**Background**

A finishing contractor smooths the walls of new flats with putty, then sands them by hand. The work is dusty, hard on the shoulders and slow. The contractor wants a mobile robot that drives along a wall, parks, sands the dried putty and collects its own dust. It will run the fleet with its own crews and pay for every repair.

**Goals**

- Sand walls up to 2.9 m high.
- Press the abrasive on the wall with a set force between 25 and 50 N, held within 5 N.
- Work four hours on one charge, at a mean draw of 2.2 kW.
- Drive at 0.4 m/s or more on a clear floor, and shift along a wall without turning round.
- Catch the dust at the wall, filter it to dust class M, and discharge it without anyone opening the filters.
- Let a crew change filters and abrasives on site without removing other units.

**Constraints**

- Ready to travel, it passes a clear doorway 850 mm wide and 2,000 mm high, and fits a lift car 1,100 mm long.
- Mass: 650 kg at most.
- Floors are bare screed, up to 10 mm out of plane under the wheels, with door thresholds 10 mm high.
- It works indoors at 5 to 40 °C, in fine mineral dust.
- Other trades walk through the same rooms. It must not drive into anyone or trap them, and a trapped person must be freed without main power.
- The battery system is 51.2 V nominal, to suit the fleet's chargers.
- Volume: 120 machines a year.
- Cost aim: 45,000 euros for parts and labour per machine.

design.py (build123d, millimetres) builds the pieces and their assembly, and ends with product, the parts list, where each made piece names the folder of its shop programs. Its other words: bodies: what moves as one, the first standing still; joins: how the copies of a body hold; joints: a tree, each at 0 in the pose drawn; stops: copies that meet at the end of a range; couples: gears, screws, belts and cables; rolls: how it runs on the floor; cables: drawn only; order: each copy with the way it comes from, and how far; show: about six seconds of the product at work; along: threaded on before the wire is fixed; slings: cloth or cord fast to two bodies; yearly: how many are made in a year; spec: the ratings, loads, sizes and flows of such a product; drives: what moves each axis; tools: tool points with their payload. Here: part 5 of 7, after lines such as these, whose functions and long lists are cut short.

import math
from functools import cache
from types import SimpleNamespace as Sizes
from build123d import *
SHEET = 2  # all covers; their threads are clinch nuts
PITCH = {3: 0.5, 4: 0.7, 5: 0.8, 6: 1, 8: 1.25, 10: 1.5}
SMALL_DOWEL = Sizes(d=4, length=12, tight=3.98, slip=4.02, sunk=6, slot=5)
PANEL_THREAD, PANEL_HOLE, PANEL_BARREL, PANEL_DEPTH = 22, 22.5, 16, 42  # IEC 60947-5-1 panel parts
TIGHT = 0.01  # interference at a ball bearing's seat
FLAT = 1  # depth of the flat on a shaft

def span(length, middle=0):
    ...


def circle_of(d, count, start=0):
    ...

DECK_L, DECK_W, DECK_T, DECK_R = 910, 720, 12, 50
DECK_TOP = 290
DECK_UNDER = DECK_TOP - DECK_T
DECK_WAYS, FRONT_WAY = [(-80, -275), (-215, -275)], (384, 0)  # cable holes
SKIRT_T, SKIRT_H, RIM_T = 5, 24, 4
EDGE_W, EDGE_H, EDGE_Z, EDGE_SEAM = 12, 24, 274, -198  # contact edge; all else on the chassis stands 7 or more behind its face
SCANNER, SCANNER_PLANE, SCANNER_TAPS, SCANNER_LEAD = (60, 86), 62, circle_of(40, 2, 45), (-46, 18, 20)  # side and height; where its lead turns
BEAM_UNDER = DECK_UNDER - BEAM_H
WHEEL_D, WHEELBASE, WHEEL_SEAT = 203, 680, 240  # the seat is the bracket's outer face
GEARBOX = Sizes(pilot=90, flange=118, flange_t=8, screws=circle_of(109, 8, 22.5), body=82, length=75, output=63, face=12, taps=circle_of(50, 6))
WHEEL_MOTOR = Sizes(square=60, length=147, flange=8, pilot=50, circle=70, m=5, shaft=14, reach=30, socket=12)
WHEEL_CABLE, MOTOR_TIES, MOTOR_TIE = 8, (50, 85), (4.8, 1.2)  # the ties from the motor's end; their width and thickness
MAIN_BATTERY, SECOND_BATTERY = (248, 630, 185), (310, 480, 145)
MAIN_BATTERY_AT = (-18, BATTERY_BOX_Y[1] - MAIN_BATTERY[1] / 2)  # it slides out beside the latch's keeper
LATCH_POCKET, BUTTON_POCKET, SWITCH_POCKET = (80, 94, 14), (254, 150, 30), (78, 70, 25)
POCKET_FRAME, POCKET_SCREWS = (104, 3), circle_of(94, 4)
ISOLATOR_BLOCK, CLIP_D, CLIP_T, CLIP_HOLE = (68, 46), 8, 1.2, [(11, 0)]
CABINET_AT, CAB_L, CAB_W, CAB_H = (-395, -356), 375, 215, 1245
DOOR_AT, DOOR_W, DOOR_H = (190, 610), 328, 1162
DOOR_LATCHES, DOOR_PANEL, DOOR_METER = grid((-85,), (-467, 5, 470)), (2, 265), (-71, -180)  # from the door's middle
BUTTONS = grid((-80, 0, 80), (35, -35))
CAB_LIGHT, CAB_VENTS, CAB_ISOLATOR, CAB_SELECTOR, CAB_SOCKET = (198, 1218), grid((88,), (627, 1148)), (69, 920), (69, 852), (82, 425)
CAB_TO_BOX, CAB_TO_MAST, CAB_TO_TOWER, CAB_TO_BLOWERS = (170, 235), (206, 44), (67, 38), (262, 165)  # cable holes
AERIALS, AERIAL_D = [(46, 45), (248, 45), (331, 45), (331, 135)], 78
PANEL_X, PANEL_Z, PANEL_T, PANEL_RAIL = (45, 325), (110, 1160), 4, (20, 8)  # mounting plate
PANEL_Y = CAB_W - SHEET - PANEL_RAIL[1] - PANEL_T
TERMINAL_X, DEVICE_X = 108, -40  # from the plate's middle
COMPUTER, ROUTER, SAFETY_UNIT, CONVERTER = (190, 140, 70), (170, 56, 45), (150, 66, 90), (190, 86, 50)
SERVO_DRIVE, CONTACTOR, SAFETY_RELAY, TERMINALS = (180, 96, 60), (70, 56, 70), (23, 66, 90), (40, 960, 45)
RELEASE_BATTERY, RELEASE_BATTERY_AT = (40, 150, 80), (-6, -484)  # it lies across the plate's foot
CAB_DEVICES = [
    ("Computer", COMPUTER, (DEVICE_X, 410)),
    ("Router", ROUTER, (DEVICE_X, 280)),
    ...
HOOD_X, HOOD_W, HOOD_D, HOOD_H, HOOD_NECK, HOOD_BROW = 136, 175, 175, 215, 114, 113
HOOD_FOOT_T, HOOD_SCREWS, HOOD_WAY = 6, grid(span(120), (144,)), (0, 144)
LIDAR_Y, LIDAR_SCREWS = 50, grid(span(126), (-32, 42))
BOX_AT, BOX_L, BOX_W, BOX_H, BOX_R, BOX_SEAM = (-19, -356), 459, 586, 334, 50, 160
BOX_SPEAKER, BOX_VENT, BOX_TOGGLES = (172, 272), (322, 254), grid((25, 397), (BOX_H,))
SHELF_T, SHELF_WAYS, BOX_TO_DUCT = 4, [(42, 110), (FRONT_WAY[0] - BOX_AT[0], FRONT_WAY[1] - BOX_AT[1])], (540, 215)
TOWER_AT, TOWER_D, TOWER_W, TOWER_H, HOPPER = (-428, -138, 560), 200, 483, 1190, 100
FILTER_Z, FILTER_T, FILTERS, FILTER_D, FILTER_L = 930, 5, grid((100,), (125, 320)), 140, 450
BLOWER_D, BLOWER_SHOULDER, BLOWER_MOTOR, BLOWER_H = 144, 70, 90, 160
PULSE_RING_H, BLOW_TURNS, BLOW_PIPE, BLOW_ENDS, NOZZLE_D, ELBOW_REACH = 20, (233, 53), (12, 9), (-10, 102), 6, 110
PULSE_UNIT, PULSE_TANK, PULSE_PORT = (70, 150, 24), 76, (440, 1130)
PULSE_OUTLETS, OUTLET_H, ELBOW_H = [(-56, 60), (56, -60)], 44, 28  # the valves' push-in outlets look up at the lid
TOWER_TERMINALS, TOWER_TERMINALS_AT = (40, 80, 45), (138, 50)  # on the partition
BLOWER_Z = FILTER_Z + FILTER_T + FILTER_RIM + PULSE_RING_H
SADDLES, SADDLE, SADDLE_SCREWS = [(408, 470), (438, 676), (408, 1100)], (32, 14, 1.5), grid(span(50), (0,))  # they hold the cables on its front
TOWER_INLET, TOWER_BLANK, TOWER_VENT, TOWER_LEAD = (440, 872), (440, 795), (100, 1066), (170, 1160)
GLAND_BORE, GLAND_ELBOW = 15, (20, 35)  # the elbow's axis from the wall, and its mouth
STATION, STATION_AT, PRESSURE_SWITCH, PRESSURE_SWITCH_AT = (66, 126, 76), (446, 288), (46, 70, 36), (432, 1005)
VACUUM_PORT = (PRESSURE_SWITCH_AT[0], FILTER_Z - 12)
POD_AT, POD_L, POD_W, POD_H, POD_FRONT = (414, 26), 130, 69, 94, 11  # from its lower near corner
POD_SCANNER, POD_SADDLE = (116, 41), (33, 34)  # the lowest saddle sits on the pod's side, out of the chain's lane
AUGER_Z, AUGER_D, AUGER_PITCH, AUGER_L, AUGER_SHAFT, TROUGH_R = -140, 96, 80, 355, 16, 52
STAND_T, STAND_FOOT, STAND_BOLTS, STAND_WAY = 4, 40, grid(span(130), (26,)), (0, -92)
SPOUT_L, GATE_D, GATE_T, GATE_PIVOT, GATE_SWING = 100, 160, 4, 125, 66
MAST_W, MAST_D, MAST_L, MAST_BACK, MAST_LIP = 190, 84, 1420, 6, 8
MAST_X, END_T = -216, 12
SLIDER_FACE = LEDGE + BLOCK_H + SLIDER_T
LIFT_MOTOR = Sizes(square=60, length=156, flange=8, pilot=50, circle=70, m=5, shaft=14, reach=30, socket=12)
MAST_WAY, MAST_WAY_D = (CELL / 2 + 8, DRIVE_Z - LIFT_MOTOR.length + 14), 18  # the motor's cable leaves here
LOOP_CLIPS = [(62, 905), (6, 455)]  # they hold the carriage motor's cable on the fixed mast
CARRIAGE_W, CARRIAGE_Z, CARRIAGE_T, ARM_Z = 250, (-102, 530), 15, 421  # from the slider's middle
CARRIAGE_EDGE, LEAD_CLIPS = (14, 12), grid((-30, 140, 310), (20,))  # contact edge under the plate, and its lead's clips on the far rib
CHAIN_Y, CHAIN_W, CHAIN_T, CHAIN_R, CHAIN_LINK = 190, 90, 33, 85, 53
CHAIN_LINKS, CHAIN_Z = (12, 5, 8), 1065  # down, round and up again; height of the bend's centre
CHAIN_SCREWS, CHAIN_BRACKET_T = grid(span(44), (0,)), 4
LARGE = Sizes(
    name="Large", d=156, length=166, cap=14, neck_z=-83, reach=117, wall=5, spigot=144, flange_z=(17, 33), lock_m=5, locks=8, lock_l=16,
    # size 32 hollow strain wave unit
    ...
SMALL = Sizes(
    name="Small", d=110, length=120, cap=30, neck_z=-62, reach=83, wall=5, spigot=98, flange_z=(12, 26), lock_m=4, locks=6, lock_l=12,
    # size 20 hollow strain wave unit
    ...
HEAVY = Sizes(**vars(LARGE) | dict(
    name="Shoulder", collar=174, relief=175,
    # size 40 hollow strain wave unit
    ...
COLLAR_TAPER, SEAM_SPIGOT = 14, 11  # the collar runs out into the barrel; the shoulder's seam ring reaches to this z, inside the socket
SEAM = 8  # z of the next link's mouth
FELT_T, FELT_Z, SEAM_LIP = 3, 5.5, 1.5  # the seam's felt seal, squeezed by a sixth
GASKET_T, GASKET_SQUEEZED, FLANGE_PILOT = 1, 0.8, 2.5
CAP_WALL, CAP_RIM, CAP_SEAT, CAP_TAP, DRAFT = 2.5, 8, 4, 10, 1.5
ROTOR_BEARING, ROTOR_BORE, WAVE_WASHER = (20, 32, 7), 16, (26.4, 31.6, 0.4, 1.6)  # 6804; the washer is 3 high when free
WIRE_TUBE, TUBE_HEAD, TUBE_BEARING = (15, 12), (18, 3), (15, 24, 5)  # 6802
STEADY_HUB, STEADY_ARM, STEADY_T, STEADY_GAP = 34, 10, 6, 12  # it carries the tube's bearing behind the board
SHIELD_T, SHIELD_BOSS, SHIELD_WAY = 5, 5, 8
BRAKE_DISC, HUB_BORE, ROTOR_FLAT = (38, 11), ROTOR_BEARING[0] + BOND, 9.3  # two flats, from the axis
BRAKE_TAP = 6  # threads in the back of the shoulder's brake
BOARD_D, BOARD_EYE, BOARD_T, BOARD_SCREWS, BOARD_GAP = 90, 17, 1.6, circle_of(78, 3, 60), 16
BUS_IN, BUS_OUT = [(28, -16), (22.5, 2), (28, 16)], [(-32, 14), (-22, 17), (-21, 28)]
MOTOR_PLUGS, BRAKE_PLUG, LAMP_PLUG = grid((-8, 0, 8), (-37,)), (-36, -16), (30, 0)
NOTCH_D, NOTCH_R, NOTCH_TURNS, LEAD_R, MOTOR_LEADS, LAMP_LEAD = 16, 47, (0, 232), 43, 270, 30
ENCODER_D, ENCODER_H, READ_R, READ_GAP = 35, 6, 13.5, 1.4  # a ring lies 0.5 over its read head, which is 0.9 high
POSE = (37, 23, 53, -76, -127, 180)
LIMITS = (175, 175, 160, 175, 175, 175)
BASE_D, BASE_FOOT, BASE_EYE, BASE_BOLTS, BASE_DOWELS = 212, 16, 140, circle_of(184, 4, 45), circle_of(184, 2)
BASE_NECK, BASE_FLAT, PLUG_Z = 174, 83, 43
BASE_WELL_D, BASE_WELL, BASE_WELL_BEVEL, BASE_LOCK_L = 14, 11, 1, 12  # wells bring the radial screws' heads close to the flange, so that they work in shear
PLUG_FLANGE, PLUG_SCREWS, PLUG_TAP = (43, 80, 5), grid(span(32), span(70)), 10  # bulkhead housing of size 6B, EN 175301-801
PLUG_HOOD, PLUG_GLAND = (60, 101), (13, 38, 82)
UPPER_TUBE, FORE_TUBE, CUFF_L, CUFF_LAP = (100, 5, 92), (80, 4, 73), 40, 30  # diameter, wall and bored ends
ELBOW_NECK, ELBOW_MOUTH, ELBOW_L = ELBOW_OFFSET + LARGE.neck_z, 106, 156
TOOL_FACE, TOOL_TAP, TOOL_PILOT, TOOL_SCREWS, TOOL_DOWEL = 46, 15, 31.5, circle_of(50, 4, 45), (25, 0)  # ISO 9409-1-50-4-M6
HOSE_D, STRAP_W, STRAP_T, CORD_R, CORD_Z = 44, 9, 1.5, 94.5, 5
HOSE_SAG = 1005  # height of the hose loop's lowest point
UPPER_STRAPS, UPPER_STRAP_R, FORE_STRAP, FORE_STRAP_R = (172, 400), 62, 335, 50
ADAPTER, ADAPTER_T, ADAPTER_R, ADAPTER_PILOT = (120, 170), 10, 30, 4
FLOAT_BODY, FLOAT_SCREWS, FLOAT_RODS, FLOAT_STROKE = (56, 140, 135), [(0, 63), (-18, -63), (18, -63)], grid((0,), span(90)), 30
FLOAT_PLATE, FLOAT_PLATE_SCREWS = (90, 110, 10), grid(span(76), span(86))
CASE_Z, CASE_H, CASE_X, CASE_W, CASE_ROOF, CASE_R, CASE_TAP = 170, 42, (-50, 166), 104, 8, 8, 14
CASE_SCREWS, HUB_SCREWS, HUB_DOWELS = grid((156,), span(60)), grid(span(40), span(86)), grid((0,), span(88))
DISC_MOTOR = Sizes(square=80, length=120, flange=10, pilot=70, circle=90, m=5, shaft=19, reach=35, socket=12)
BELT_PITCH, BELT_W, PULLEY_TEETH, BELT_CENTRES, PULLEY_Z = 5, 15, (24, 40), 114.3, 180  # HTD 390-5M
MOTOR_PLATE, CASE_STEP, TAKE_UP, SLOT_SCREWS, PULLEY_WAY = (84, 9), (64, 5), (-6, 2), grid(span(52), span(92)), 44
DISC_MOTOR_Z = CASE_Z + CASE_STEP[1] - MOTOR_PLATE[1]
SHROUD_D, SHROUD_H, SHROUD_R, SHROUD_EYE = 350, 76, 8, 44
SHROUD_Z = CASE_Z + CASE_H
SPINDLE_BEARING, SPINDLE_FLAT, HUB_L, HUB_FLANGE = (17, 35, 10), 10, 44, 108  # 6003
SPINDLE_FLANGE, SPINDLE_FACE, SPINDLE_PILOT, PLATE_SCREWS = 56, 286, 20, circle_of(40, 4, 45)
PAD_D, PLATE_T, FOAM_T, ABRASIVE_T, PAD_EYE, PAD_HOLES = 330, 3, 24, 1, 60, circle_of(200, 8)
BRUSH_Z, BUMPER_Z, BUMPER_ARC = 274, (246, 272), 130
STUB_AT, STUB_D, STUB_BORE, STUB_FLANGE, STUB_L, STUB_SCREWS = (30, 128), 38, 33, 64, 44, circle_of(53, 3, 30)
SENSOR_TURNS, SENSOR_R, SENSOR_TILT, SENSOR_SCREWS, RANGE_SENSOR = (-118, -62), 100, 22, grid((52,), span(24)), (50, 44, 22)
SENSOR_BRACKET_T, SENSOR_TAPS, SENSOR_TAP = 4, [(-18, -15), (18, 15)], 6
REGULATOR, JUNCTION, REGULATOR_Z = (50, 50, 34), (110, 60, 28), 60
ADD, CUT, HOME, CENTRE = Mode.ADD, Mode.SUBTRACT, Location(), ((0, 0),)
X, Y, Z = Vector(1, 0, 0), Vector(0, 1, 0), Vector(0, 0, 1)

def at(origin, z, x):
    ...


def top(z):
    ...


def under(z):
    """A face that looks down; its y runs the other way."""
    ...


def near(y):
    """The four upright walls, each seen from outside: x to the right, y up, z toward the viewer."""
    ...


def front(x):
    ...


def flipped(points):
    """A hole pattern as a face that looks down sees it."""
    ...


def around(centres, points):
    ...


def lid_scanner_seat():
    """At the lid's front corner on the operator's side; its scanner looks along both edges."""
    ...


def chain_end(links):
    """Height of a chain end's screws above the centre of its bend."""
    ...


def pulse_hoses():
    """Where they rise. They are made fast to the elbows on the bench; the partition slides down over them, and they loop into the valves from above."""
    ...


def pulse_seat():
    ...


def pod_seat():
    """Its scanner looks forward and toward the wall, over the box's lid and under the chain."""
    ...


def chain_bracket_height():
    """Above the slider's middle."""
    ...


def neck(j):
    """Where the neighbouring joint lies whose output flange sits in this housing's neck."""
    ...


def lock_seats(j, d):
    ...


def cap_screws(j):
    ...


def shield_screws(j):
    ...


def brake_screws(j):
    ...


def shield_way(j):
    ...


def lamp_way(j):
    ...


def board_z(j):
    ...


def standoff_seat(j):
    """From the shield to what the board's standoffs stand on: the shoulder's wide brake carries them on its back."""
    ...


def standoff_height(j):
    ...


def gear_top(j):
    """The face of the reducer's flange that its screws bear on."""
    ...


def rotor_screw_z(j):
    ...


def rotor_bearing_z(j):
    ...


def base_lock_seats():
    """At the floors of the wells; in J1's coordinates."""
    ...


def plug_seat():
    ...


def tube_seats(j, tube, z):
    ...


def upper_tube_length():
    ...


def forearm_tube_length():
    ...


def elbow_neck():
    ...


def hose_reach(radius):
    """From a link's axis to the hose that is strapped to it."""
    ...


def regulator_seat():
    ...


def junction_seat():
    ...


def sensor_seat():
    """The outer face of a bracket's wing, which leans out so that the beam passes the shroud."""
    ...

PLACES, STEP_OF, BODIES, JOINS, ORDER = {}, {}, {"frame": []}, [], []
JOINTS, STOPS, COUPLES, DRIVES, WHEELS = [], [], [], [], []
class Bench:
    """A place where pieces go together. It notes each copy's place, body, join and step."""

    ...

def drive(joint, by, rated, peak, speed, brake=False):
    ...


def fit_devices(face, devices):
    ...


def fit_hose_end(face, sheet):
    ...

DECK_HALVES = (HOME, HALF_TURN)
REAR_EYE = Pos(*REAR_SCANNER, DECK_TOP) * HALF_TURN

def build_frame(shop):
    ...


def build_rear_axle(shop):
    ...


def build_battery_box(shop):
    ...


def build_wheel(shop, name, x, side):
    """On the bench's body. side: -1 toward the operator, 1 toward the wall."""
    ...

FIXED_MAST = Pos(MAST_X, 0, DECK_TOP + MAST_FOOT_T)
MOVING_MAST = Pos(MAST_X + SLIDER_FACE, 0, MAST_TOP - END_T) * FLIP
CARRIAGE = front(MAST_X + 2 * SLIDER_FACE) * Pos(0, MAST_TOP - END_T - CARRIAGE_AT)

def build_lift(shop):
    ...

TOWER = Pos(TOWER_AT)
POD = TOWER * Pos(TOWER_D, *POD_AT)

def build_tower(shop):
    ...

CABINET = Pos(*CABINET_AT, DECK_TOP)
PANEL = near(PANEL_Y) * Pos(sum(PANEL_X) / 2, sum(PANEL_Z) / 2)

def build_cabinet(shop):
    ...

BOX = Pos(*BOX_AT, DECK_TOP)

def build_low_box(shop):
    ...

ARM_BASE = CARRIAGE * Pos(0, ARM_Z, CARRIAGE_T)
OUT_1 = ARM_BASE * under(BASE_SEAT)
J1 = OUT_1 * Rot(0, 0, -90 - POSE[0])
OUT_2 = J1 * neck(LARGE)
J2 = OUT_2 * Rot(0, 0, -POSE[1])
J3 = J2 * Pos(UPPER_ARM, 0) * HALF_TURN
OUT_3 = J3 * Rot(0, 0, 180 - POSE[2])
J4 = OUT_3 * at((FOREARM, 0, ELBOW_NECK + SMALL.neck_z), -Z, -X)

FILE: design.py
OUT_4 = J4 * Rot(0, 0, POSE[3])
J5 = OUT_4 * neck(SMALL).inverse()
OUT_5 = J5 * Rot(0, 0, POSE[4])
J6 = OUT_5 * neck(SMALL).inverse()
OUT_6 = J6 * Rot(0, 0, POSE[5])
HEAD = OUT_6 * top(TOOL_FACE)
LINKS = ("carriage", "shoulder", "upper arm", "forearm", "wrist", "hand", "flange")
ARM_JOINTS = list(zip([HEAVY] * 2 + [LARGE] + [SMALL] * 3, (J1, J2, J3, J4, J5, J6), (OUT_1, OUT_2, OUT_3, OUT_4, OUT_5, OUT_6)))


def build_joint(k):
    """Joint k + 1 as a group. The first two housings turn about their outputs; the others turn their outputs."""
    j, frame, output_frame = ARM_JOINTS[k]
    name, size, rotor_body = f"J{k + 1}", j.name, f"J{k + 1} rotor"
    case_body, output_body = (LINKS[k + 1], LINKS[k]) if k < 2 else (LINKS[k], LINKS[k + 1])
    joint, twist = Bench(frame, case_body), frame.inverse() * output_frame
    case = joint.put(f"{size} housing")
    stack = joint.put(f"{size} stator", way=-Z, travel=j.length, glue=case)
    joint.also(f"{size} winding", top(j.stack[1]))
    joint.also(f"{size} winding", under(j.stack[0]))

    gear = joint.aside(body=rotor_body)
    reducer = gear.put(f"{size} reducer", body=case_body)
    output = gear.also(f"{size} reducer output", twist, output_body)
    wave = gear.also(f"{size} reducer input")
    shaft = gear.put(f"{size} rotor shaft", way=-Z)
    gear.screws("Cap", j.input_m, j.input_l, under(rotor_screw_z(j)), j.input_screws)
    magnets = gear.put(f"{size} rotor", way=-Z, travel=100, glue=shaft)
    joint.take(f"{name} gear", gear)
    joint.screws("Cap", j.gear_m, j.gear_l, top(gear_top(j)), j.gear_screws)

    bearing = top(rotor_bearing_z(j))
    joint.put("Rotor bearing outer", bearing, -Z, 120)
    joint.also("Rotor bearing inner", bearing, rotor_body, press=shaft)
    joint.put("Wave washer", bearing * top(-WAVE_WASHER[3]), -Z, 120)
    joint.put(f"{size} shield", way=-Z, travel=120)
    behind = joint.on(under(j.shield_z - SHIELD_T))
    behind.screws("Cap", j.shield_m, 12, HOME, flipped(shield_screws(j)))
    behind.put(f"{size} brake disc", top(1), travel=110, body=rotor_body, glue=shaft)
    behind.put(f"{size} brake", travel=110)
    behind.screws("Cap", 3, j.brake + 5, top(j.brake), brake_screws(j))
    fit_collar(joint.on(under(board_z(j) + READ_GAP + ENCODER_H), rotor_body), "Motor encoder ring", ROTOR_FLAT)
    for place in BOARD_SCREWS:
        behind.put(f"{size} standoff", Pos(*place, standoff_seat(j)), travel=110)
    joint.put("Driver board", under(board_z(j)))
    board = joint.on(under(board_z(j) - BOARD_T))
    for place in BOARD_SCREWS:
        board.put("Steady standoff", Pos(place))

    bed, felt = (reducer, SEAM_SPIGOT) if j is HEAVY else (case, FELT_Z)
    band = joint.put("Light ring" if k == 5 else f"{size} seam ring", glue=bed)
    joint.put(f"{size} seam seal", top(felt), glue=band)
    out = joint.on(twist, output_body)
    out.dowels(SMALL_DOWEL, top(j.face), j.dowel, output)
    flange = out.put(f"{size} output flange")
    out.screws("Cap", j.output_m, j.output_l, top(j.flange_z[1]), j.output_screws)
    out.put("Small wire tube" if j is SMALL else "Large wire tube", travel=220, glue=flange)  # the bond sets after the steady has centred the tube
    fit_collar(board.on(top(READ_GAP) * Rot(0, 0, 120), output_body), "Output encoder ring", WIRE_TUBE[0] / 2 - TIGHT)  # its screw faces a gap between the sockets
    steady = board.aside(top(STEADY_GAP))
    spider = steady.put("Tube steady")
    steady.put("Tube bearing outer", top(STEADY_T - TUBE_BEARING[2]), press=spider)
    steady.also("Tube bearing inner", top(STEADY_T - TUBE_BEARING[2]), output_body)
    board.take(f"{name} steady", steady, travel=60)
    board.screws("Cap", 3, 12, top(STEADY_GAP + STEADY_T), BOARD_SCREWS)
    fit_cap(joint.on(under(-j.length)), j)

    axis = -Z if k < 3 else Z
    joint.joint(name, LINKS[k], LINKS[k + 1], span(2 * LIMITS[k], -POSE[k] if k < 5 else 0), axis=axis)
    joint.joint(rotor_body, case_body, rotor_body, axis=axis)
    COUPLES.append({"follows": rotor_body, "drive": name, "ratio": j.ratio if k < 2 else -j.ratio, "between": [wave, output], "unit": True})
    drive(name, [stack, magnets], j.rated, j.peak, j.speed, True)
    return joint


def fit_collar(seat, piece, reach):
    """Its set screw bears at that reach from the axis; a straight key comes in through the housing's neck, a bent one from the cap's end."""
    seat.put(piece, travel=110)
    seat.screws("Set", 3, 6, front(reach + 6), [(0, ENCODER_H / 2)], travel=12)


def fit_cap(face, j):
    size = "Small" if j is SMALL else "Large"
    face.put(f"{size} cap gasket")
    face.put(f"{size} cap", top(GASKET_SQUEEZED))
    face.screws("Cap", 3, 12, top(GASKET_SQUEEZED + CAP_SEAT), cap_screws(j))


def lock(shop, j, on, body):
    """The radial screws of a socket."""
    shop.on(on, body).sunk_screws(j.lock_m, j.lock_l, lock_seats(j, j.d))


def build_tube(shop, piece, cuff_piece, j, tube, length, socket_at, body):
    link = Bench(socket_at * under(SEAM), body)
    link.put(piece, top(CUFF_L))
    for end in (HOME, under(length + 2 * CUFF_L)):
        link.put(cuff_piece, end, -Z)
        link.on(end).sunk_screws(j.lock_m, 12, tube_seats(j, tube, CUFF_L + CUFF_LAP / 2))
    shop.take(piece.lower(), link, travel=40)
    lock(shop, j, socket_at, body)


def build_arm(shop):
    base = shop.on(ARM_BASE, "carriage")
    base.put("Arm base")
    base.screws("Cap", 10, 30, top(BASE_FOOT), BASE_BOLTS)
    shop.take("J1", build_joint(0), -Z, 50)
    shop.on(OUT_1, "carriage").sunk_screws(LARGE.lock_m, BASE_LOCK_L, base_lock_seats(), travel=BASE_WELL + BASE_LOCK_L + 2)
    plug = base.on(plug_seat())
    plug.put("Arm plug", travel=30)
    plug.screws("Cap", 4, 12, top(PLUG_FLANGE[2]), PLUG_SCREWS)
    shop.take("J2", build_joint(1), -Z, 50)
    lock(shop, LARGE, OUT_2, "shoulder")
    build_tube(shop, "Upper arm tube", "Large cuff", LARGE, UPPER_TUBE, upper_tube_length(), J2 * neck(LARGE), "upper arm")
    shop.take("J3", build_joint(2), -X, 50)
    lock(shop, LARGE, J3 * neck(LARGE), "upper arm")
    elbow = shop.on(OUT_3, "forearm")
    elbow.put("Elbow", travel=40)
    lock(shop, LARGE, OUT_3, "forearm")
    fit_cap(elbow.on(top(ELBOW_L)), SMALL)
    build_tube(shop, "Forearm tube", "Small cuff", SMALL, FORE_TUBE, forearm_tube_length(), OUT_3 * elbow_neck(), "forearm")
    for k, on, body in ((3, J4 * neck(SMALL), "forearm"), (4, OUT_4, "wrist"), (5, OUT_5, "hand")):
        shop.take(f"J{k + 1}", build_joint(k), -X, 40)
        lock(shop, SMALL, on, body)
    tool = shop.on(OUT_6, "flange")
    flange = tool.put("Tool flange")
    lock(shop, SMALL, OUT_6, "flange")
    tool.put("Tool dowel", Pos(*TOOL_DOWEL, TOOL_FACE - 7), press=flange)


def build_head(shop):
    wrist = shop.on(HEAD, "flange")
    adapter = wrist.aside()
    adapter.put("Head adapter")
    for turn in SENSOR_TURNS:
        arm = adapter.on(Rot(0, 0, turn))
        arm.put("Sensor bracket", way=-Z)
        arm.screws("Button", 4, 10, under(-SENSOR_BRACKET_T), SENSOR_SCREWS)
        arm.put("Range sensor", sensor_seat())
        arm.screws("Cap", 3, 8, sensor_seat() * under(-SENSOR_BRACKET_T), flipped(SENSOR_TAPS))
    wrist.take("head adapter", adapter)
    wrist.screws("Cap", 6, 14, top(ADAPTER_T - 6.5), TOOL_SCREWS)
    cylinder = wrist.put("Float cylinder", top(ADAPTER_T))
    slide = wrist.also("Float slide", top(ADAPTER_T), "head")
    wrist.screws("Cap", 6, 20, under(0), FLOAT_SCREWS)
    fit_devices(wrist.on(top(ADAPTER_T) * regulator_seat()), [("Regulator", REGULATOR, (0, 0))])
    fit_devices(wrist.on(top(ADAPTER_T) * junction_seat()), [("Junction box", JUNCTION, (0, 0))])
    wrist.on(top(CASE_Z / 2)).joint("float", "flange", "head", span(FLOAT_STROKE), "slide")
    STOPS.extend({"joint": "float", "at": end, "between": [slide, cylinder]} for end in span(FLOAT_STROKE))
    drive("float", [cylinder, slide], 185, 215, 100)

    head = wrist.aside(body="head")
    hub = head.put("Spindle hub", top(SHROUD_Z))
    wall_side = top(SHROUD_Z + HUB_L - SPINDLE_BEARING[2])
    head.put("Spindle bearing outer", wall_side, press=hub)
    inner = head.also("Spindle bearing inner", wall_side, "disc")
    spindle = head.put("Spindle", top(PULLEY_Z), travel=100, body="disc", press=inner)  # a tube through the open hub backs the inner ring
    head.put("Spindle bearing outer", top(SHROUD_Z), -Z, press=hub)  # pressed by both its rings
    head.also("Spindle bearing inner", top(SHROUD_Z), "disc", press=spindle)
    shroud = head.put("Shroud", top(SHROUD_Z), -Z, 130)
    large = head.put("Spindle pulley", top(PULLEY_Z), -Z, body="disc")
    head.on(body="disc").screws("Set", 5, 8, front(SPINDLE_BEARING[0] / 2 - FLAT + 8), [(0, PULLEY_Z + 4.5)])
    belt = head.lay("Belt", top(PULLEY_Z + 11.5), "wound")  # looped round the bare pulley, before the case goes over both
    cover = head.aside(top(CASE_Z))
    cover.dowels(SMALL_DOWEL, top(CASE_H), HUB_DOWELS, cover.put("Belt case"))
    head.take("belt case", cover, -Z, 60)
    head.screws("Cap", 5, 18, top(SHROUD_Z + SHEET + 6), HUB_SCREWS)
    head.screws("Button", 5, 10, top(SHROUD_Z + SHEET), CASE_SCREWS)
    motor = head.aside(Pos(BELT_CENTRES, 0))
    motor.put("Motor plate", top(DISC_MOTOR_Z))
    case = motor.put("Disc motor", top(DISC_MOTOR_Z), -Z)
    shaft = motor.also("Disc motor shaft", top(DISC_MOTOR_Z), "disc rotor")
    motor.screws("Cap", 5, 18, under(DISC_MOTOR_Z - DISC_MOTOR.flange), circle_of(DISC_MOTOR.circle, 4, 45))
    small = motor.put("Motor pulley", top(PULLEY_Z), body="disc rotor")
    motor.on(body="disc rotor").screws("Set", 5, 8, front(DISC_MOTOR.shaft / 2 - FLAT + 8), [(0, PULLEY_Z + 4.5)])
    head.take("disc motor", motor, path=[X * TAKE_UP[0], Z * -60])
    slots = head.on(Pos(BELT_CENTRES, 0) * under(DISC_MOTOR_Z))
    for place in SLOT_SCREWS:
        slots.put("Slot washer", Pos(place), travel=20)
    slots.screws("Cap", 5, 20, top(1), SLOT_SCREWS)
    fit_hose_end(head.on(Pos(STUB_AT) * under(SHROUD_Z)), shroud)
    for turn in (-105, 105):
        middle = Vector(circle_of(2, 1, BUMPER_ARC / 2)[0])
        head.put("Head bumper", top(BUMPER_Z[0]) * Rot(0, 0, turn), middle, glue=shroud)
    holder = head.put("Brush holder", top(BRUSH_Z), clamp=shroud)
    head.also("Brush", top(BRUSH_Z + 12), glue=holder)  # its maker crimps the bristles in
    pad = head.on(top(SPINDLE_FACE), "disc")
    backing = pad.put("Drive plate")
    pad.screws("Button", 5, 10, top(PLATE_T), PLATE_SCREWS)
    foam = pad.put("Foam pad", top(PLATE_T), glue=backing)
    pad.put("Abrasive disc", top(PLATE_T + FOAM_T), glue=foam)
    wrist.take("sanding head", head)
    wrist.on(body="head").screws("Cap", 5, 20, under(CASE_Z - FLOAT_PLATE[2]), FLOAT_PLATE_SCREWS)
    head.on(top(SHROUD_Z)).joint("disc", "head", "disc")
    motor.on(top(CASE_Z)).joint("disc rotor", "head", "disc rotor")
    COUPLES.append({"follows": "disc rotor", "drive": "disc", "between": [small, large], "belt": belt})
    drive("disc", [case, shaft], 3.9, 11, 3000 * 6 * PULLEY_TEETH[0] / PULLEY_TEETH[1])


CHAIN = near(CHAIN_Y) * Pos(TOWER_AT[0] + TOWER_D + CHAIN_T / 2 + CHAIN_R, CHAIN_Z)
UPPER_STRAP_AT = [J2 * Pos(x, 0, LARGE.neck_z) * front(0) * Rot(0, 0, -147) for x in UPPER_STRAPS]
FORE_STRAP_AT = OUT_3 * Pos(FORE_STRAP, 0, ELBOW_NECK) * front(0) * Rot(0, 0, -45)


def dress(shop):
    """The contact edges, the cable chain, the jacket and its straps."""
    for k, (piece, half) in enumerate(zip(("Contact edge", "Rear contact edge"), DECK_HALVES)):
        shop.put(piece, half * top(EDGE_Z), X, DECK_L, glue=f"Deck rim-{k + 1}")
    shop.lay("Cable chain", CHAIN, "threaded")
    reach = CHAIN_R + CHAIN_T / 2 - 4
    shop.screws("Button", 4, 8, CHAIN * at((-reach, chain_end(CHAIN_LINKS[0]), 0), X, Z), CHAIN_SCREWS)
    shop.on(body="carriage").screws("Button", 4, 8, CHAIN * at((reach, chain_end(CHAIN_LINKS[2]), 0), -X, Z), CHAIN_SCREWS)
    over_the_box = [Z * 35, Y * 40, X * 400]
    for seat, path in ((POD * near(0) * Pos(POD_SADDLE), over_the_box), *((TOWER * front(TOWER_D) * Pos(place), ()) for place in SADDLES)):
        saddle = shop.on(seat)
        saddle.put("Cable saddle", travel=35, path=path)
        saddle.screws("Button", 4, 8, top(SADDLE[2]), SADDLE_SCREWS)
    # The jacket is one garment that creases at the joints
    sleeve = shop.lay("Shoulder jacket", J1, "tied", "shoulder")
    shop.lay("Draw cord", J1 * top(CORD_Z), "tied", "shoulder", tie=sleeve)
    upper = shop.lay("Upper arm jacket", J2, "tied", "upper arm")
    fore = shop.lay("Forearm jacket", OUT_3, "tied", "forearm")
    for place in UPPER_STRAP_AT:
        shop.lay("Upper arm strap", place, "tied", "upper arm", tie=upper)
    shop.lay("Forearm strap", FORE_STRAP_AT, "tied", "forearm", tie=fore)


SHOP = Bench(steps=ORDER)
build_frame(SHOP)
build_battery_box(SHOP)
build_rear_axle(SHOP)
for end_name, carrier, wheel_x in zip(("rear", "front"), (SHOP.on(body="rear axle"), SHOP), span(WHEELBASE)):
    build_wheel(carrier, f"{end_name} right wheel", wheel_x, -1)
    build_wheel(carrier, f"{end_name} left wheel", wheel_x, 1)
build_cabinet(SHOP)
build_lift(SHOP)
build_tower(SHOP)
build_low_box(SHOP)
build_arm(SHOP)
build_head(SHOP)
dress(SHOP)


# ======== Cables and hoses ========
CABLES = []
BLACK, RED, ORANGE, WHITE, SIGNAL, AIR = "#1d1e20 rubber", "#b3261e rubber", "#d9731c rubber", "#d8d6cf rubber", "#8f9094 rubber", "#1c7fb0 plastic"
WORLD, CAB, LOW, TOW, CAR = Bench(), Bench(CABINET), Bench(BOX), Bench(TOWER), Bench(body="carriage")
ON_PANEL, UPPER, FORE, WRIST, ON_HEAD = CAB.on(PANEL), Bench(J2, "upper arm"), Bench(OUT_3, "forearm"), Bench(HEAD, "flange"), Bench(HEAD, "head")
RAIL_X, RAIL_FACE, RAIL_FOOT = sum(PANEL_X) / 2 + TERMINAL_X, PANEL_Y - TERMINALS[2], (sum(PANEL_Z) - TERMINALS[1]) / 2


def via(bench, *points):
    return [(bench.body, Vector(bench.point(*point))) for point in points]


def cable(d, finish, corners, bend=3.5):
    """A cable round corners, with bends of so many diameters where there is room."""
    points = [point for _, point in corners]
    legs = [b - a for a, b in zip(points, points[1:])]
    needs = [0, *(bend * d * math.tan(math.radians(a.get_angle(b)) / 2) for a, b in zip(legs, legs[1:])), 0]
    fits = [min(1, leg.length / max(a + b, 1e-9)) for leg, a, b in zip(legs, needs, needs[1:])]
    backs = [need * min(fits[max(k - 1, 0):k + 1]) for k, need in enumerate(needs)]
    through = []
    for k, leg in enumerate(legs):
        way = leg.normalized()
        marks = [(corners[k][0], points[k] + way * backs[k]), (corners[k + 1][0], points[k + 1] - way * backs[k + 1])]
        for body, point in marks if leg.length - backs[k] - backs[k + 1] > 0.5 else marks[1:]:
            if not through or (point - Vector(through[-1][1])).length > 0.1:
                through.append([body, [round(v, 2) for v in point], [round(v, 4) for v in way]])
    CABLES.append({"d": d, "finish": finish, "through": through})


def to_rail_foot(x, y, z):
    """Up into the terminal rail, from a height above the cabinet's floor."""
    return via(CAB, (RAIL_X + x, RAIL_FACE + y, z), (RAIL_X + x, RAIL_FACE + y, RAIL_FOOT))


def to_rail_side(x, y, z):
    """From the low box through both walls; y and z from the opening's middle."""
    y, z = CAB_TO_BOX[0] + y, CAB_TO_BOX[1] + z
    return via(LOW, (x, y, z)) + via(CAB, (RAIL_X + TERMINALS[0] / 2, y, z))


def beside_pod(lane):
    """A lane's place in plan, in the saddle on the pod's side."""
    return TOWER_D + POD_SADDLE[0] - 14 + lane[0], POD_AT[0] - 15 + lane[1]


def in_saddles(lane, last):
    """Up the tower's front through some of the saddles, and between chain and inlet; a lane is (out from the wall, across the saddle)."""
    (out, across), (y, z) = lane, TOWER_INLET
    stations = [(at_y, at_z + dz) for at_y, at_z in SADDLES[:last] for dz in span(44)] + [(y - 49, z - 110), (y - 49, z + 30)]
    if last == len(SADDLES):
        stations.append((y - 49, PRESSURE_SWITCH_AT[1]))
    return via(TOW, *[(TOWER_D + out, at_y + across, at_z) for at_y, at_z in sorted(stations, key=lambda station: station[1])])


def up_the_tower(dy, dz, lane, last=len(SADDLES)):
    """From the low box along its duct, under the chain's lowest place, and up beside the chain's lane; dy and dz from the middle of the duct's opening."""
    y, z, (riser_x, riser_y) = BOX_TO_DUCT[0] + dy, BOX_TO_DUCT[1] + dz, beside_pod(lane)
    past_station = (TOWER_D + lane[0], STATION_AT[0] - 50 + lane[1], STATION_AT[1] + STATION[1] / 2)
    return (via(LOW, (20, y, z), (riser_x + TOWER_AT[0] - BOX_AT[0], y, z))
            + via(TOW, (riser_x, riser_y, dz), (riser_x, riser_y, POD_AT[1] + POD_H), past_station) + in_saddles(lane, last))

def wire_cabinet():
    edge = TERMINAL_X - TERMINALS[0] / 2
    for (name, (width, _, _), (x, y)), (_, (beside, _, _), (next_x, next_y)) in zip(CAB_DEVICES, CAB_DEVICES[1:]):
        end = next_x - beside / 2 if next_y == y else edge  # neighbours in a row lie in series
        lead = {"Contactor": 12, "Servo drive": 8, "Converter": 6}.get(name, 4)
        for dy, d, finish in ((14, lead, RED), (0, lead, BLACK), (-14, 5, SIGNAL)):
            cable(d, finish, via(ON_PANEL, (x + width / 2, y + dy, 20), (end, y + dy, 20)))
    x, y = RELEASE_BATTERY_AT
    cable(6, SIGNAL, via(ON_PANEL, (x + RELEASE_BATTERY[1] / 2, y + 12, 20), (edge, y + 12, 20)))
    door, behind = CAB.on(body="cabinet door"), BUTTON_POCKET[2] + PANEL_DEPTH

    def past_hinge(lane, z):
        """A loop that hangs beside the hinges and lets the door swing."""
        x = RAIL_X + 4 * lane
        return via(door, (x + 6, 44, z), (x + 6, 44, z - 100)) + via(CAB, (x + 6, 120, z - 100), (x - 12, 120, z), (x - 12, RAIL_FACE, z))

    for k, (x, z) in enumerate(around(around([DOOR_AT], [DOOR_PANEL]), BUTTONS)):
        cable(3, SIGNAL, via(door, (x, behind - SHEET * (k >= 4), z), (x, 98 - 8 * (k % 2), z), (x, 98 - 8 * (k % 2), 814)) + past_hinge(k, 790))
    (x, z), = around([DOOR_AT], [DOOR_METER])
    cable(4, SIGNAL, via(door, (x, 24, z), (x, 44, z)) + past_hinge(0, z - 40))
    y, z = CAB_ISOLATOR
    for dz, finish in ((12, RED), (-12, BLACK)):
        cable(12, finish, via(CAB, (RAIL_X + 10, y + ISOLATOR_BLOCK[0] / 2, z + dz), (RAIL_X + 10, RAIL_FACE, z + dz)))
    poles = [(POCKET_FRAME[1] + SWITCH_POCKET[2] + PANEL_DEPTH, CAB_SOCKET[0], CAB_SOCKET[1] + dz, 8, finish) for dz, finish in ((4.5, RED), (-4.5, BLACK))]
    for depth, y, z, d, finish in poles + [(PANEL_DEPTH - SHEET, *CAB_SELECTOR, 4, SIGNAL)] + [(34, y + 34, z - 41, 4, BLACK) for y, z in CAB_VENTS]:
        x = min(CAB_L - depth - 3.2 * d, RAIL_X + 14)
        cable(d, finish, via(CAB, (CAB_L - depth, y, z), (x, y, z), (x, RAIL_FACE, z)))
    x, z = CAB_LIGHT
    cable(4, BLACK, via(CAB, (x, 14, z), (x, 90, z), (RAIL_X + 12, 120, z - 50), (RAIL_X + 12, 180, z - 50), (RAIL_X + 12, 180, RAIL_FOOT + TERMINALS[1])))
    for k, (x, y) in enumerate(AERIALS):
        port = DEVICE_X - 30 + 20 * k
        cable(3, BLACK, via(CAB, (x, y, CAB_H - PANEL_DEPTH), (x, y, CAB_H - 75)) + via(ON_PANEL, (port, 500, 84), (port, 290, 84), (port, 290, ROUTER[2])))
    eye = CAB_H + HOOD_BROW
    cable(7, BLACK, via(CAB, (HOOD_X, LIDAR_Y, eye), (HOOD_X, LIDAR_Y, eye + 45), (HOOD_X, HOOD_WAY[1], eye + 45), (HOOD_X, HOOD_WAY[1], RAIL_FOOT + TERMINALS[1])))


def wire_chassis():
    (x, y), (wx, wy), pack = *DECK_WAYS, MAIN_BATTERY_AT[1] - MAIN_BATTERY[1] / 2
    for dx, finish in ((-6, RED), (6, BLACK)):
        cable(10, finish, via(WORLD, (x + dx, pack, 150), (x + dx, pack - 42, 150), (x + dx, y - 10, DECK_UNDER), (x + dx, y - 10, DECK_TOP + 45)) + to_rail_foot(dx + 7, 8, 110))
    _, across, height = SCANNER_LEAD
    cable(4, SIGNAL, via(Bench(REAR_EYE), (-SCANNER[0] / 2, across, height), (-SCANNER[0], across, height)) + to_rail_foot(-14, 38, 95))
    for side in (-1, 1):
        x0, y0, z = EDGE_SEAM + 30 * side, -DECK_W / 2 - RIM_T - 3.5, BEAM_UNDER + 5
        cable(4, SIGNAL, via(WORLD, (x0, y0, EDGE_Z + 0.1), (x0, y0, z), (x0, y0 + 45, z), (wx + 16 * side, wy + 8, z), (wx + 16 * side, wy + 8, DECK_TOP + 25)) + to_rail_foot(12 + 4 * side, 24, 80))
        # Each wheel's cable runs along its motor under the ties; the rear ones hang in a loop that lets the axle rock.
        plug, bend, level = side * (WHEEL_SEAT - GEARBOX.length - WHEEL_MOTOR.length + 26), side * 145, (WHEEL_D + WHEEL_MOTOR.square + WHEEL_CABLE) / 2
        left = DEVICE_X - SERVO_DRIVE[0] / 2
        loop = via(WORLD, (wx + 6 * side, wy, DECK_TOP + 70), (wx + 6 * side, wy, 262), (wx + 14 + 6 * side, -335, 222), (wx + 26 + 6 * side, -335, 165), (wx + 26 + 6 * side, bend, 165))
        cable(WHEEL_CABLE, WHITE, via(ON_PANEL, (left, -294, 26 + 6 * side), (left - 34, -294, 26 + 6 * side), (left - 34, -520, 26 + 6 * side))
              + loop + via(Bench(body="rear axle"), (-WHEELBASE / 2, bend, level), (-WHEELBASE / 2, plug, level)))
        sx, sy = SHELF_WAYS[1]
        cable(WHEEL_CABLE, WHITE, via(LOW, (330, sy + 5 * side, 200), (sx, sy + 5 * side, 200), (sx, sy + 5 * side, -92))
              + via(WORLD, (FRONT_WAY[0], bend, 185), (WHEELBASE / 2, bend, level), (WHEELBASE / 2, plug, level)))


def wire_low_box():
    x, y = SHELF_WAYS[0]
    for dy, finish in ((-6, RED), (6, BLACK)):
        cable(10, finish, via(LOW, ((BOX_L - SECOND_BATTERY[0]) / 2, y + dy, 70), (x, y + dy, 70), (x, y + dy, CAB_TO_BOX[1] - 8 - dy)) + to_rail_side(x, -22, -8 - dy))
    # Arm controller and front wheels' drive: plus, minus, and a lead with the field bus, both stop channels and the 24 V of their logic
    for d, finish, dy, dz in ((8, RED, -4, 9), (8, BLACK, 5, 9), (6, SIGNAL, 0, 17)):
        cable(d, finish, to_rail_side(120, dy, dz))
    for d, finish, turn, port, dy, dz in ((8, RED, 84, 330, -10, -23), (8, BLACK, 84, 330, -8, -12), (5, SIGNAL, 96, 350, 0, -4)):
        level = CAB_TO_BOX[1] + dz - 20
        cable(d, finish, via(LOW, (150, port, level), (turn, port, level)) + to_rail_side(turn, dy, dz))
    cable(6, BLACK, via(LOW, (170, 480, 225), (100, 480, 225)) + to_rail_side(100, 22, 0))
    cable(4, BLACK, via(LOW, (BOX_VENT[0] - 34, 34, BOX_VENT[1] + 41), (BOX_VENT[0] - 34, 58, BOX_VENT[1] + 41), (90, 58, 262)) + to_rail_side(90, 6, 26))
    cable(4, SIGNAL, via(LOW, (BOX_SPEAKER[0], 20, BOX_SPEAKER[1]), (BOX_SPEAKER[0], 44, BOX_SPEAKER[1]), (76, 44, 262)) + to_rail_side(76, -6, 26))
    # The lead of the lid's scanner has a plug, so that the lid comes off
    scanner, (x, y, height) = LOW.on(top(BOX_H - SHEET) * lid_scanner_seat()), SCANNER_LEAD
    cable(4, SIGNAL, via(scanner, (-SCANNER[0] / 2, y, height), (x, y, height), (x, y, -22)) + via(LOW, (104, 158, 312)) + to_rail_side(104, -12, 18))


def wire_lift():
    port, side = (MAST_WAY[0], -LIFT_MOTOR.square / 2 - LIFT_MOTOR.socket, MAST_WAY[1]), MAST_W / 2
    cable(8, ORANGE, via(Bench(FIXED_MAST), port, (port[0], -side - 78, port[2])) + to_rail_foot(-14, 28, CAB_TO_MAST[1]))
    x, y, down = MAST_X + SLIDER_FACE + port[0], side + 26, Bench(body="mast")
    (first, clip_z), (second, _), wall = *LOOP_CLIPS, side + CLIP_T + CLIP_D / 2
    loop = via(Bench(MOVING_MAST, "mast"), port, (port[0], -y, port[2])) + via(down, (x, y, 780)) + via(WORLD, (x, y, 660))
    clipped = via(Bench(FIXED_MAST), (first, wall, 355), (first, wall, clip_z + 50), (second, wall, clip_z + 50), (second, wall, 340))
    cable(CLIP_D, BLACK, loop + clipped + via(WORLD, (-140, 170, 585), (-140, 170, DECK_TOP + BOX_TO_DUCT[1])) + via(LOW, (46, 170 - BOX_AT[1], BOX_TO_DUCT[1])) + to_rail_side(46, 22, 12))


def wire_blowers():
    """One conduit with ten cores ends on the terminals under the lid; from there each blower, each valve and the fan has a lead of its own."""
    (x, y), (lead_x, lead_z), (out, mouth), grey = CAB_TO_BLOWERS, TOWER_LEAD, GLAND_ELBOW, "#55565a rubber"
    (at_x, at_y), (width, length, height), floor, crown = TOWER_TERMINALS_AT, TOWER_TERMINALS, BLOWER_Z + BLOWER_SHOULDER + SHEET, BLOWER_Z + BLOWER_H
    riser = via(CAB, (RAIL_X - 10, y, RAIL_FOOT + TERMINALS[1]), (RAIL_X - 10, y, CAB_H - 100), (x, y, CAB_H - 50), (x, y, CAB_H + 50), (x + 30, y + 20, CAB_H + 135))
    cable(14, grey, riser + via(TOW, (lead_x + 115, -out, lead_z), (lead_x + mouth, -out, lead_z)), 3.2)
    cable(14, grey, via(TOW, (lead_x, 10, lead_z), (lead_x, at_y + 6, lead_z), (lead_x, at_y + 6, floor + height)), 3.2)
    for (x, y), dx, level in zip(FILTERS, (-32, -16), (crown + 35, crown + 50)):
        cable(8, BLACK, via(TOW, (at_x + dx, at_y, floor + height), (at_x + dx, at_y, level), (x, y, level), (x, y, crown)))
    x, z = TOWER_VENT[0] + 34, TOWER_VENT[1] + 41
    cable(4, BLACK, via(TOW, (at_x, at_y, floor + height), (at_x, at_y, crown + 25), (x, 390, crown + 25), (x, 420, z), (x, TOWER_W - 34, z)))
    valves, level = TOW.on(pulse_seat()), floor + 12
    (left, first), (_, second) = PULSE_OUTLETS
    cable(4, SIGNAL, via(TOW, (at_x - length / 2, at_y + 10, level), (TOWER_D / 2 - first, at_y + 10, level)) + via(valves, (left - 11, first, 12)))
    cable(4, SIGNAL, via(TOW, (TOWER_D / 2 - second, at_y + width / 2, level)) + via(valves, (-PULSE_UNIT[0] / 2, second, 12)))
    for place, outlet in zip(pulse_hoses(), PULSE_OUTLETS):
        cable(BLOW_PIPE[0], AIR, via(TOW, (*place, BLOWER_Z - PULSE_RING_H / 2 + ELBOW_H), (*place, floor + 98)) + via(valves, (*outlet, 98), (*outlet, OUTLET_H)))


def wire_tower():
    out, valves = TOWER_D + PRESSURE_SWITCH[2] + 8, TOW.on(pulse_seat())
    tank = via(TOW, (out, 402, 950), (out, *PULSE_PORT), (40, *PULSE_PORT), (40, 350, PULSE_PORT[1])) + via(valves, (70, 60, 58), (PULSE_TANK / 2, 60, 58))
    cable(4, AIR, via(LOW, (180, 518, 270), (150, 518, 270), (110, BOX_TO_DUCT[0], BOX_TO_DUCT[1] - 24)) + up_the_tower(0, -24, (4, 13), 2) + tank)
    middle, floor, beyond = TOWER_D / 2, AUGER_Z + STAND_WAY[1], TOWER_W - HOPPER + 34

    def under_trough(dx):
        return to_rail_foot(-14, 12 + dx, CAB_TO_TOWER[1] + 36)[::-1] + via(CAB, (CAB_TO_TOWER[0] + dx, RAIL_FACE + 12 + dx, CAB_TO_TOWER[1]))

    cable(5, BLACK, under_trough(-9) + via(TOW, (middle - 9, 60, floor), (middle - 9, 60, AUGER_Z - 38)))
    face, (x, y), scanner = TOWER_D + 12, beside_pod((12, 12)), Bench(Pos(TOWER_D, *POD_AT) * pod_seat())
    drop, socket, gland = scanner.point(*SCANNER_LEAD), scanner.point(-SCANNER[0] / 2, *SCANNER_LEAD[1:]), STATION_AT[0]
    # The gate motor's lead has a plug, and comes off with the spout
    for dx, end in ((-4, [(face + 14, beyond + 46, floor), (face + 14, beyond + 46, AUGER_Z + GATE_PIVOT), (middle + 55, beyond + 46, AUGER_Z + GATE_PIVOT)]),
                    (1, [(*drop[:2], floor), drop, socket]),
                    (6, [(x, y, floor), (x, y, 150), (x, gland, 190), (x, gland, STATION_AT[1] - STATION[1] / 2)])):
        cable(4, BLACK, under_trough(dx) + via(TOW, (middle + dx, end[0][1], floor), *end))
    y, z = PRESSURE_SWITCH_AT
    start = via(TOW, (face, SADDLES[0][0] + 12, STATION_AT[1] + STATION[1] / 2))
    cable(4, BLACK, start + in_saddles((12, 12), 2) + via(TOW, (face + 14, y - 14, z - 70), (face + 14, y - 14, z - PRESSURE_SWITCH[1] / 2)))
    cable(4, AIR, via(TOW, (face + 10, y, z - PRESSURE_SWITCH[1] / 2), (face + 10, *VACUUM_PORT), (TOWER_D - 2 * SHEET, *VACUUM_PORT)))


def over_board(j, plug, place, d):
    """Out of a socket toward the cap, and over to a place where the lead turns down again."""
    face = board_z(j) - BOARD_T
    turn = face - STEADY_GAP - STEADY_T - 1 - 3.2 * d
    return [(*plug, face), (*plug, turn), (*place, turn)]


def bus_ends(k, lane, d):
    """One core of the bus in a joint: from its board out through the neck, and from its board into the hollow shaft."""
    j, frame, _ = ARM_JOINTS[k]
    case, side = Bench(frame, LINKS[k + (k < 2)]), 3.4 * (lane - 1)
    past = j.seat / 2 + 3  # outside the shield and the stator's seat
    inside = [(LEAD_R, side, board_z(j) + 10), (past, side, j.shield_z - SHIELD_T - 4), (past, side, j.neck_z)]
    return via(case, *over_board(j, BUS_IN[lane], (LEAD_R, side), d), *inside), via(case, *over_board(j, BUS_OUT[lane], (0.6 * side, 0.8 * side), d))


def wire_arm():
    for lane, (d, finish) in enumerate(((3.2, RED), (3, SIGNAL), (3.2, BLACK))):
        necks, shafts = zip(*(bus_ends(k, lane, d) for k in range(6)))
        side = 3.4 * (lane - 1)
        base = via(Bench(ARM_BASE, "carriage"), (side, 0, PLUG_Z - 10), (side, -BASE_FLAT, PLUG_Z - 10))
        for run in (shafts[0] + base, necks[0] + shafts[1][::-1], necks[1] + necks[2][::-1], shafts[2] + via(FORE, (0, side, ELBOW_NECK)) + necks[3][::-1],
                    shafts[3] + necks[4][::-1], shafts[4] + necks[5][::-1]):
            cable(d, finish, run, 3.05)
    for k, (j, frame, _) in enumerate(ARM_JOINTS):
        case, board, d = Bench(frame, LINKS[k + (k < 2)]), board_z(j), 1.8 if j is SMALL else 2.4
        notch, (beside,), (coil_,) = circle_of(2 * LEAD_R, 1, NOTCH_TURNS[1] - 1), circle_of(2 * LEAD_R, 1, NOTCH_TURNS[1] + 5), circle_of(46, 1, NOTCH_TURNS[1] - 12)
        bunch = circle_of(1.2 * d, 3, 90)
        low, high = (board + 6, board + BOARD_GAP) if j is HEAVY else (board + 8, j.shield_z - 12)  # they cross behind a wide brake, beside a narrow one
        for plug, place, way in zip(MOTOR_PLUGS, around(notch, bunch), around(shield_way(j), bunch)):
            cable(d, RED, via(case, *over_board(j, plug, place, d), (*place, low), (*way, high), (*way, j.stack[0] - j.winding)), 3.03)
        cable(2, SIGNAL, via(case, *over_board(j, BRAKE_PLUG, beside, 2), (*beside, board + 9), (*coil_, board + 9), (*coil_, board + BOARD_GAP)))
    (lamp,), notch = lamp_way(SMALL), (LEAD_R + 3, 4)
    cable(2, SIGNAL, via(Bench(J6, "hand"), *over_board(SMALL, LAMP_PLUG, notch, 2), (*notch, board_z(SMALL) + 6), (*lamp, SMALL.shield_z - 14), (*lamp, 0)))


def through_chain(dy, dz, lane, across=10):
    """From the low box up the tower, down the chain and out at its moving end; dy across the chain."""
    y, wall, riser = CHAIN_Y + dy, TOWER_AT[0] + TOWER_D + CHAIN_T / 2, up_the_tower(across, dz, lane)
    out, crest = wall + 2 * CHAIN_R, CHAIN_Z + CHAIN_LINKS[0] * CHAIN_LINK + 36 - dy
    bend = [(wall + CHAIN_R + x, y, CHAIN_Z + z) for x, z in circle_of(2 * CHAIN_R / math.cos(math.pi / 16), 16, 180 + 11.25)[:8]]
    over = via(WORLD, (riser[-1][1].X, riser[-1][1].Y, crest), (wall, y, crest), *bend)
    return riser[:-1] + over + via(CAR, (out, y, CHAIN_Z + CHAIN_LINKS[2] * CHAIN_LINK))


def coil(corners, turns, radius):
    """A coiled air line that hangs between the first and last corner and sags toward the middle one."""
    (near_body, a), (_, b), (far_body, c) = corners
    side, points = (b - a).cross(c - b).normalized(), []
    for k in range(4 * turns + 1):
        t = k / (4 * turns)
        up = side.cross((b - a) * (1 - t) + (c - b) * t).normalized()
        points.append((near_body if t < 0.5 else far_body, a * (1 - t) ** 2 + b * 2 * t * (1 - t) + c * t * t + (side, up, -side, -up)[k % 4] * radius * math.sqrt(2)))
    return points


def wire_head():
    out, crest = TOWER_AT[0] + TOWER_D + CHAIN_T / 2 + 2 * CHAIN_R, CHAIN_Z + CHAIN_LINKS[2] * CHAIN_LINK + 60
    plug, mouth = Bench(ARM_BASE * plug_seat(), "carriage"), BOX_TO_DUCT[0] + 10
    cable(12, "#9d9a98 rubber", via(LOW, (134, 255, 260), (134, mouth, BOX_TO_DUCT[1] + 12)) + through_chain(-12, 12, (22, 0))
          + via(CAR, (out, CHAIN_Y - 12, crest), (55, CHAIN_Y - 12, crest), (78, 175, 1335)) + via(plug, (60, *PLUG_GLAND[1:]), PLUG_GLAND), 5)
    rib, depth, end = CARRIAGE_W / 2 + 3.5, -LEAD_CLIPS[0][1], CARRIAGE_Z[0] - 4
    to_edge = via(Bench(CARRIAGE, "carriage"), (rib, chain_bracket_height() + 60, depth), (rib, end + 40, depth), (rib - 10, end, depth), (rib - 10, end, (CARRIAGE_T - CARRIAGE_EDGE[0]) / 2))
    cable(4, SIGNAL, to_rail_side(34, 14, 22)[::-1] + via(LOW, (34, BOX_TO_DUCT[0] - 6, BOX_TO_DUCT[1] + 20)) + through_chain(10, 20, (22, -9), -6)
          + via(CAR, (out, CHAIN_Y + 10, crest), (out - 30, CHAIN_Y + 10, crest + 20)) + to_edge)

    def up_the_arm(lane, dy):
        slack = via(CAR, (out, CHAIN_Y + lane, crest), (52, CHAIN_Y + lane, crest), (55, 205 + dy, 1330), (12, 150 + dy, 1170), (108, 160 + dy, 1190), (150, 185 + dy, 1370))
        return slack + via(UPPER, (100, -120 - dy, 5), (300, -95 - dy, -20), (470, -120 - dy, 0)) + via(FORE, (220, -95 - dy, 150), (350, -10 - dy, 188))

    hub, side = WRIST.on(top(ADAPTER_T) * junction_seat()), JUNCTION[0] / 2
    through_box = to_rail_side(8, 12, -18)[::-1] + to_rail_side(62, 12, -18)[:1] + via(LOW, (66, mouth, BOX_TO_DUCT[1] - 6))
    cable(16, "#2b2a2c rubber", through_box + through_chain(-27, -6, (10, -7)) + up_the_arm(-27, 0)
          + via(WRIST, (-105, 345, -85), (-38, 215, 25), (-42, 110, 70)) + via(hub, (-side, 0, JUNCTION[2] / 2)), 8)
    valve = WRIST.on(top(ADAPTER_T) * regulator_seat())
    cable(5, AIR, via(LOW, (180, 510, 280), (150, 510, 280), (110, mouth, BOX_TO_DUCT[1] - 18)) + through_chain(2, -18, (4, 6)) + up_the_arm(2, 10)
          + coil(via(WRIST, (-170, 295, -70), (-70, 385, 10), (-22, 190, 70)), 30, 16) + via(WRIST, (44, 130, 70)) + via(valve, (-48, 0, 12), (-REGULATOR[0] / 2, 0, 12)), 26)
    socket = (BELT_CENTRES, -DISC_MOTOR.square / 2 - DISC_MOTOR.socket, DISC_MOTOR_Z - DISC_MOTOR.length + 14)
    bow = via(ON_HEAD, (BELT_CENTRES, -120, socket[2] + 30), (BELT_CENTRES, -68, socket[2]), socket)  # it flexes with the float, clear of the range sensor
    cable(10, SIGNAL, via(hub, (side, 18, 14), (side + 65, 18, 14)) + bow, 4.5)
    cable(3, SIGNAL, via(hub, (-side, -20, 8), (-side - 24, -20, 8)) + via(valve, (REGULATOR[0] / 2, -20, 9)))
    for (x, y), dy in zip([circle_of(SHROUD_D + 20, 1, turn)[0] for turn in (-100, -130)], (0, 6)):  # the bumpers' leads
        cable(3, BLACK, via(ON_HEAD, (x, y, BUMPER_Z[0]), (x, y, SHROUD_Z - 12), (-45, -95 - dy, SHROUD_Z - 30)) + via(hub, (side + 22, dy, 22), (side, dy, 22)))
    for turn, dy in zip(SENSOR_TURNS, (-10, -20)):
        tail = via(WRIST.on(Rot(0, 0, turn) * sensor_seat()), (-14, -RANGE_SENSOR[1] / 2, 11), (-14, -RANGE_SENSOR[1] / 2 - 14, 11), (4, -RANGE_SENSOR[1] / 2 - 14, -18))
        cable(3, SIGNAL, tail + via(hub, (side + 26, dy, 14), (side, dy, 14)))

    def eye(place, radius, body, along):
        return via(Bench(place, body), *[(hose_reach(radius), 0, z) for z in along])

    # The suction hose is antistatic and earthed at both stubs. It hangs in a loop beside the chain: 1,800 from the tower to the first strap,
    # of which the full lift takes 1,720.
    inlet = via(TOW.on(front(TOWER_D)), (*TOWER_INLET, STUB_L), (*TOWER_INLET, STUB_L + 190))
    loop = via(WORLD, (-115, 315, HOSE_SAG), (265, 110, HOSE_SAG)) + via(CAR, (55, 280, 1440))
    upper = via(UPPER, (-5, -275, -45)) + eye(UPPER_STRAP_AT[0], UPPER_STRAP_R, "upper arm", (-82,)) + eye(UPPER_STRAP_AT[1], UPPER_STRAP_R, "upper arm", (40,))
    elbow = via(UPPER, (540, -128, -110), (690, -135, -65)) + eye(FORE_STRAP_AT, FORE_STRAP_R, "forearm", (-75, -6, 6, 95))
    cable(HOSE_D, "#3d3c3c rubber", inlet + loop + upper + elbow + via(WRIST, (-75, 385, -205)) + via(ON_HEAD, (20, 330, -30), (*STUB_AT, SHROUD_Z - STUB_L - 95), (*STUB_AT, SHROUD_Z - STUB_L)), 3.2)


wire_cabinet()
wire_chassis()
wire_low_box()
wire_lift()
wire_blowers()
wire_tower()
wire_arm()
wire_head()

# ======== A sanding pass ========
DISC_SPEED = 1500


def sanding_pass(*strokes):
    """The disc keeps turning; a stroke is (seconds, angles of J1 to J6, other axes)."""
    steps, clock = [], 0
    for seconds, angles, others in strokes:
        clock += seconds
        move = {**{f"J{k + 1}": angle for k, angle in enumerate(angles)}, **others, "disc": round(DISC_SPEED * clock)}
        steps.append({"move": move, "seconds": seconds, "steady": True})
    return steps


# ======== Parts list ========
PINK, DARK, GREY, ARM_GREY, BLUE = "#d23f86 paint", "#3c3d40 paint", "#77787a paint", "#96989e paint", "#27557f plastic"
DC01, S235, AL6061, A356 = "steel DC01", "mild steel S235", "aluminium 6061-T6", "aluminium A356"


def made(material, finish, names):
    return {name: {"folder": name.lower().replace(" ", "_"), "material": material, "finish": finish} for name in names.split(", ")}


def unit(name, *parts):
    """A bought unit; each part is (piece, material, finish, grams, threads...)."""
    return {piece: {"bought": name, "material": material, "finish": finish, "grams": grams, **({"threads": sum(threads, [])} if threads else {})}
            for piece, material, finish, grams, *threads in parts}


def thread(d, z0, z1, points=CENTRE, on=HOME, male=False, pitch=None):
    face = Bench(on)
    return [{"male": male, "d": d, "pitch": pitch or PITCH[d], "from": face.point(x, y, z0), "to": face.point(x, y, z1)} for x, y in points]


def collar_thread(outside, height, inside):
    return thread(3, outside / 2, inside / 2, [(0, height / 2)], front(0))


def panel_part(piece, name, finish, grams=60, length=PANEL_BARREL):
    return unit(name, (piece, "PA6", finish, grams, thread(PANEL_THREAD, 0, -length, male=True, pitch=1.5)))


def standoff_unit(piece, height):
    return unit(f"hexagon standoff M3 x {height}, male and female", (piece, "brass", "brass", round(height / 5), thread(3, 0, -5, male=True), thread(3, height, height - 8)))


def barrel_pieces(size):
    return {
        **made(AL6061, "aluminium", f"{size} wire tube, {size} cuff"),
        **made("ABS", BLUE, f"{size} cap"),
        **made("rubber", "black rubber", f"{size} cap gasket"),
    }

def joint_units(j, gear, gear_grams, motor, motor_grams, holding, brake_grams):
    size, brake_taps = j.name, [thread(3, j.brake, j.brake - BRAKE_TAP, BOARD_SCREWS)] if standoff_seat(j) else []
    return {
        **made(A356, ARM_GREY, f"{size} housing"),
        **made(AL6061, "aluminium", f"{size} shield"),
        **made("aluminium 7075-T6", "aluminium", f"{size} output flange, {size} rotor shaft"),
        **made("PA12", "#b4b6ba plastic", f"{size} seam ring"),
        **made("felt", "grey felt", f"{size} seam seal"),
        **unit(gear, (f"{size} reducer", "alloy steel", "grey steel", gear_grams[0]),
               (f"{size} reducer output", "bearing steel", "bright steel", gear_grams[1], thread(j.output_m, j.face, j.face - 2 * j.output_m, j.output_screws)),
               (f"{size} reducer input", "alloy steel", "bright steel", gear_grams[2], thread(j.input_m, j.input_z, j.input_z + 1.5 * j.input_m + 0.8, j.input_screws))),
        **unit(motor, (f"{size} stator", "laminated silicon steel", "steel", motor_grams[0]), (f"{size} winding", "copper, potted", "copper", motor_grams[1]),
               (f"{size} rotor", "steel ring with neodymium magnets", "nickel", motor_grams[2])),
        **unit(holding, (f"{size} brake", "steel", "blackened steel", brake_grams, *brake_taps), (f"{size} brake disc", "steel", "steel", 60)),
        **standoff_unit(f"{size} standoff", standoff_height(j)),
    }


ISOLATOR = "rotary isolator switch 60 V 160 A, two poles, 22 mm fixing"
STANDARDS = {"Cap": "ISO4762", "Button": "ISO7380", "Countersunk": "ISO10642", "Set": "ISO4026"}
PIECES = {
    **made(S235, PINK, "Deck, Long beam, Cross beam, Wheel pad, Axle hanger, Deck skirt"),
    **made(S235, "#8d7156 paint", "Deck rim"),
    **made(S235, GREY, "Bracket plate, Bracket foot, Bracket gusset, Rocker plate, Rocker web, Rocker sleeve, Mast foot, Mast post, Mast cheek"),
    **made(DC01, "#5b5b5d paint", "Fender, Fender cheek"),
    **made(DC01, DARK, "Battery box, Battery box end, Battery box roof, Battery door"),
    **made(S235, DARK, "Battery guide, Battery ledge"),
    **made(DC01, PINK, "Wheel cover, Latch pocket, Button pocket, Switch pocket, Pocket frame, Latch keeper, Cabinet shell, Cabinet back, Cabinet roof, Cabinet door"),
    **made(DC01, PINK, "Hood cheek, Hood brow, Hood roof, Box shell, Box back, Box lid, Box lid rim, Cable duct"),
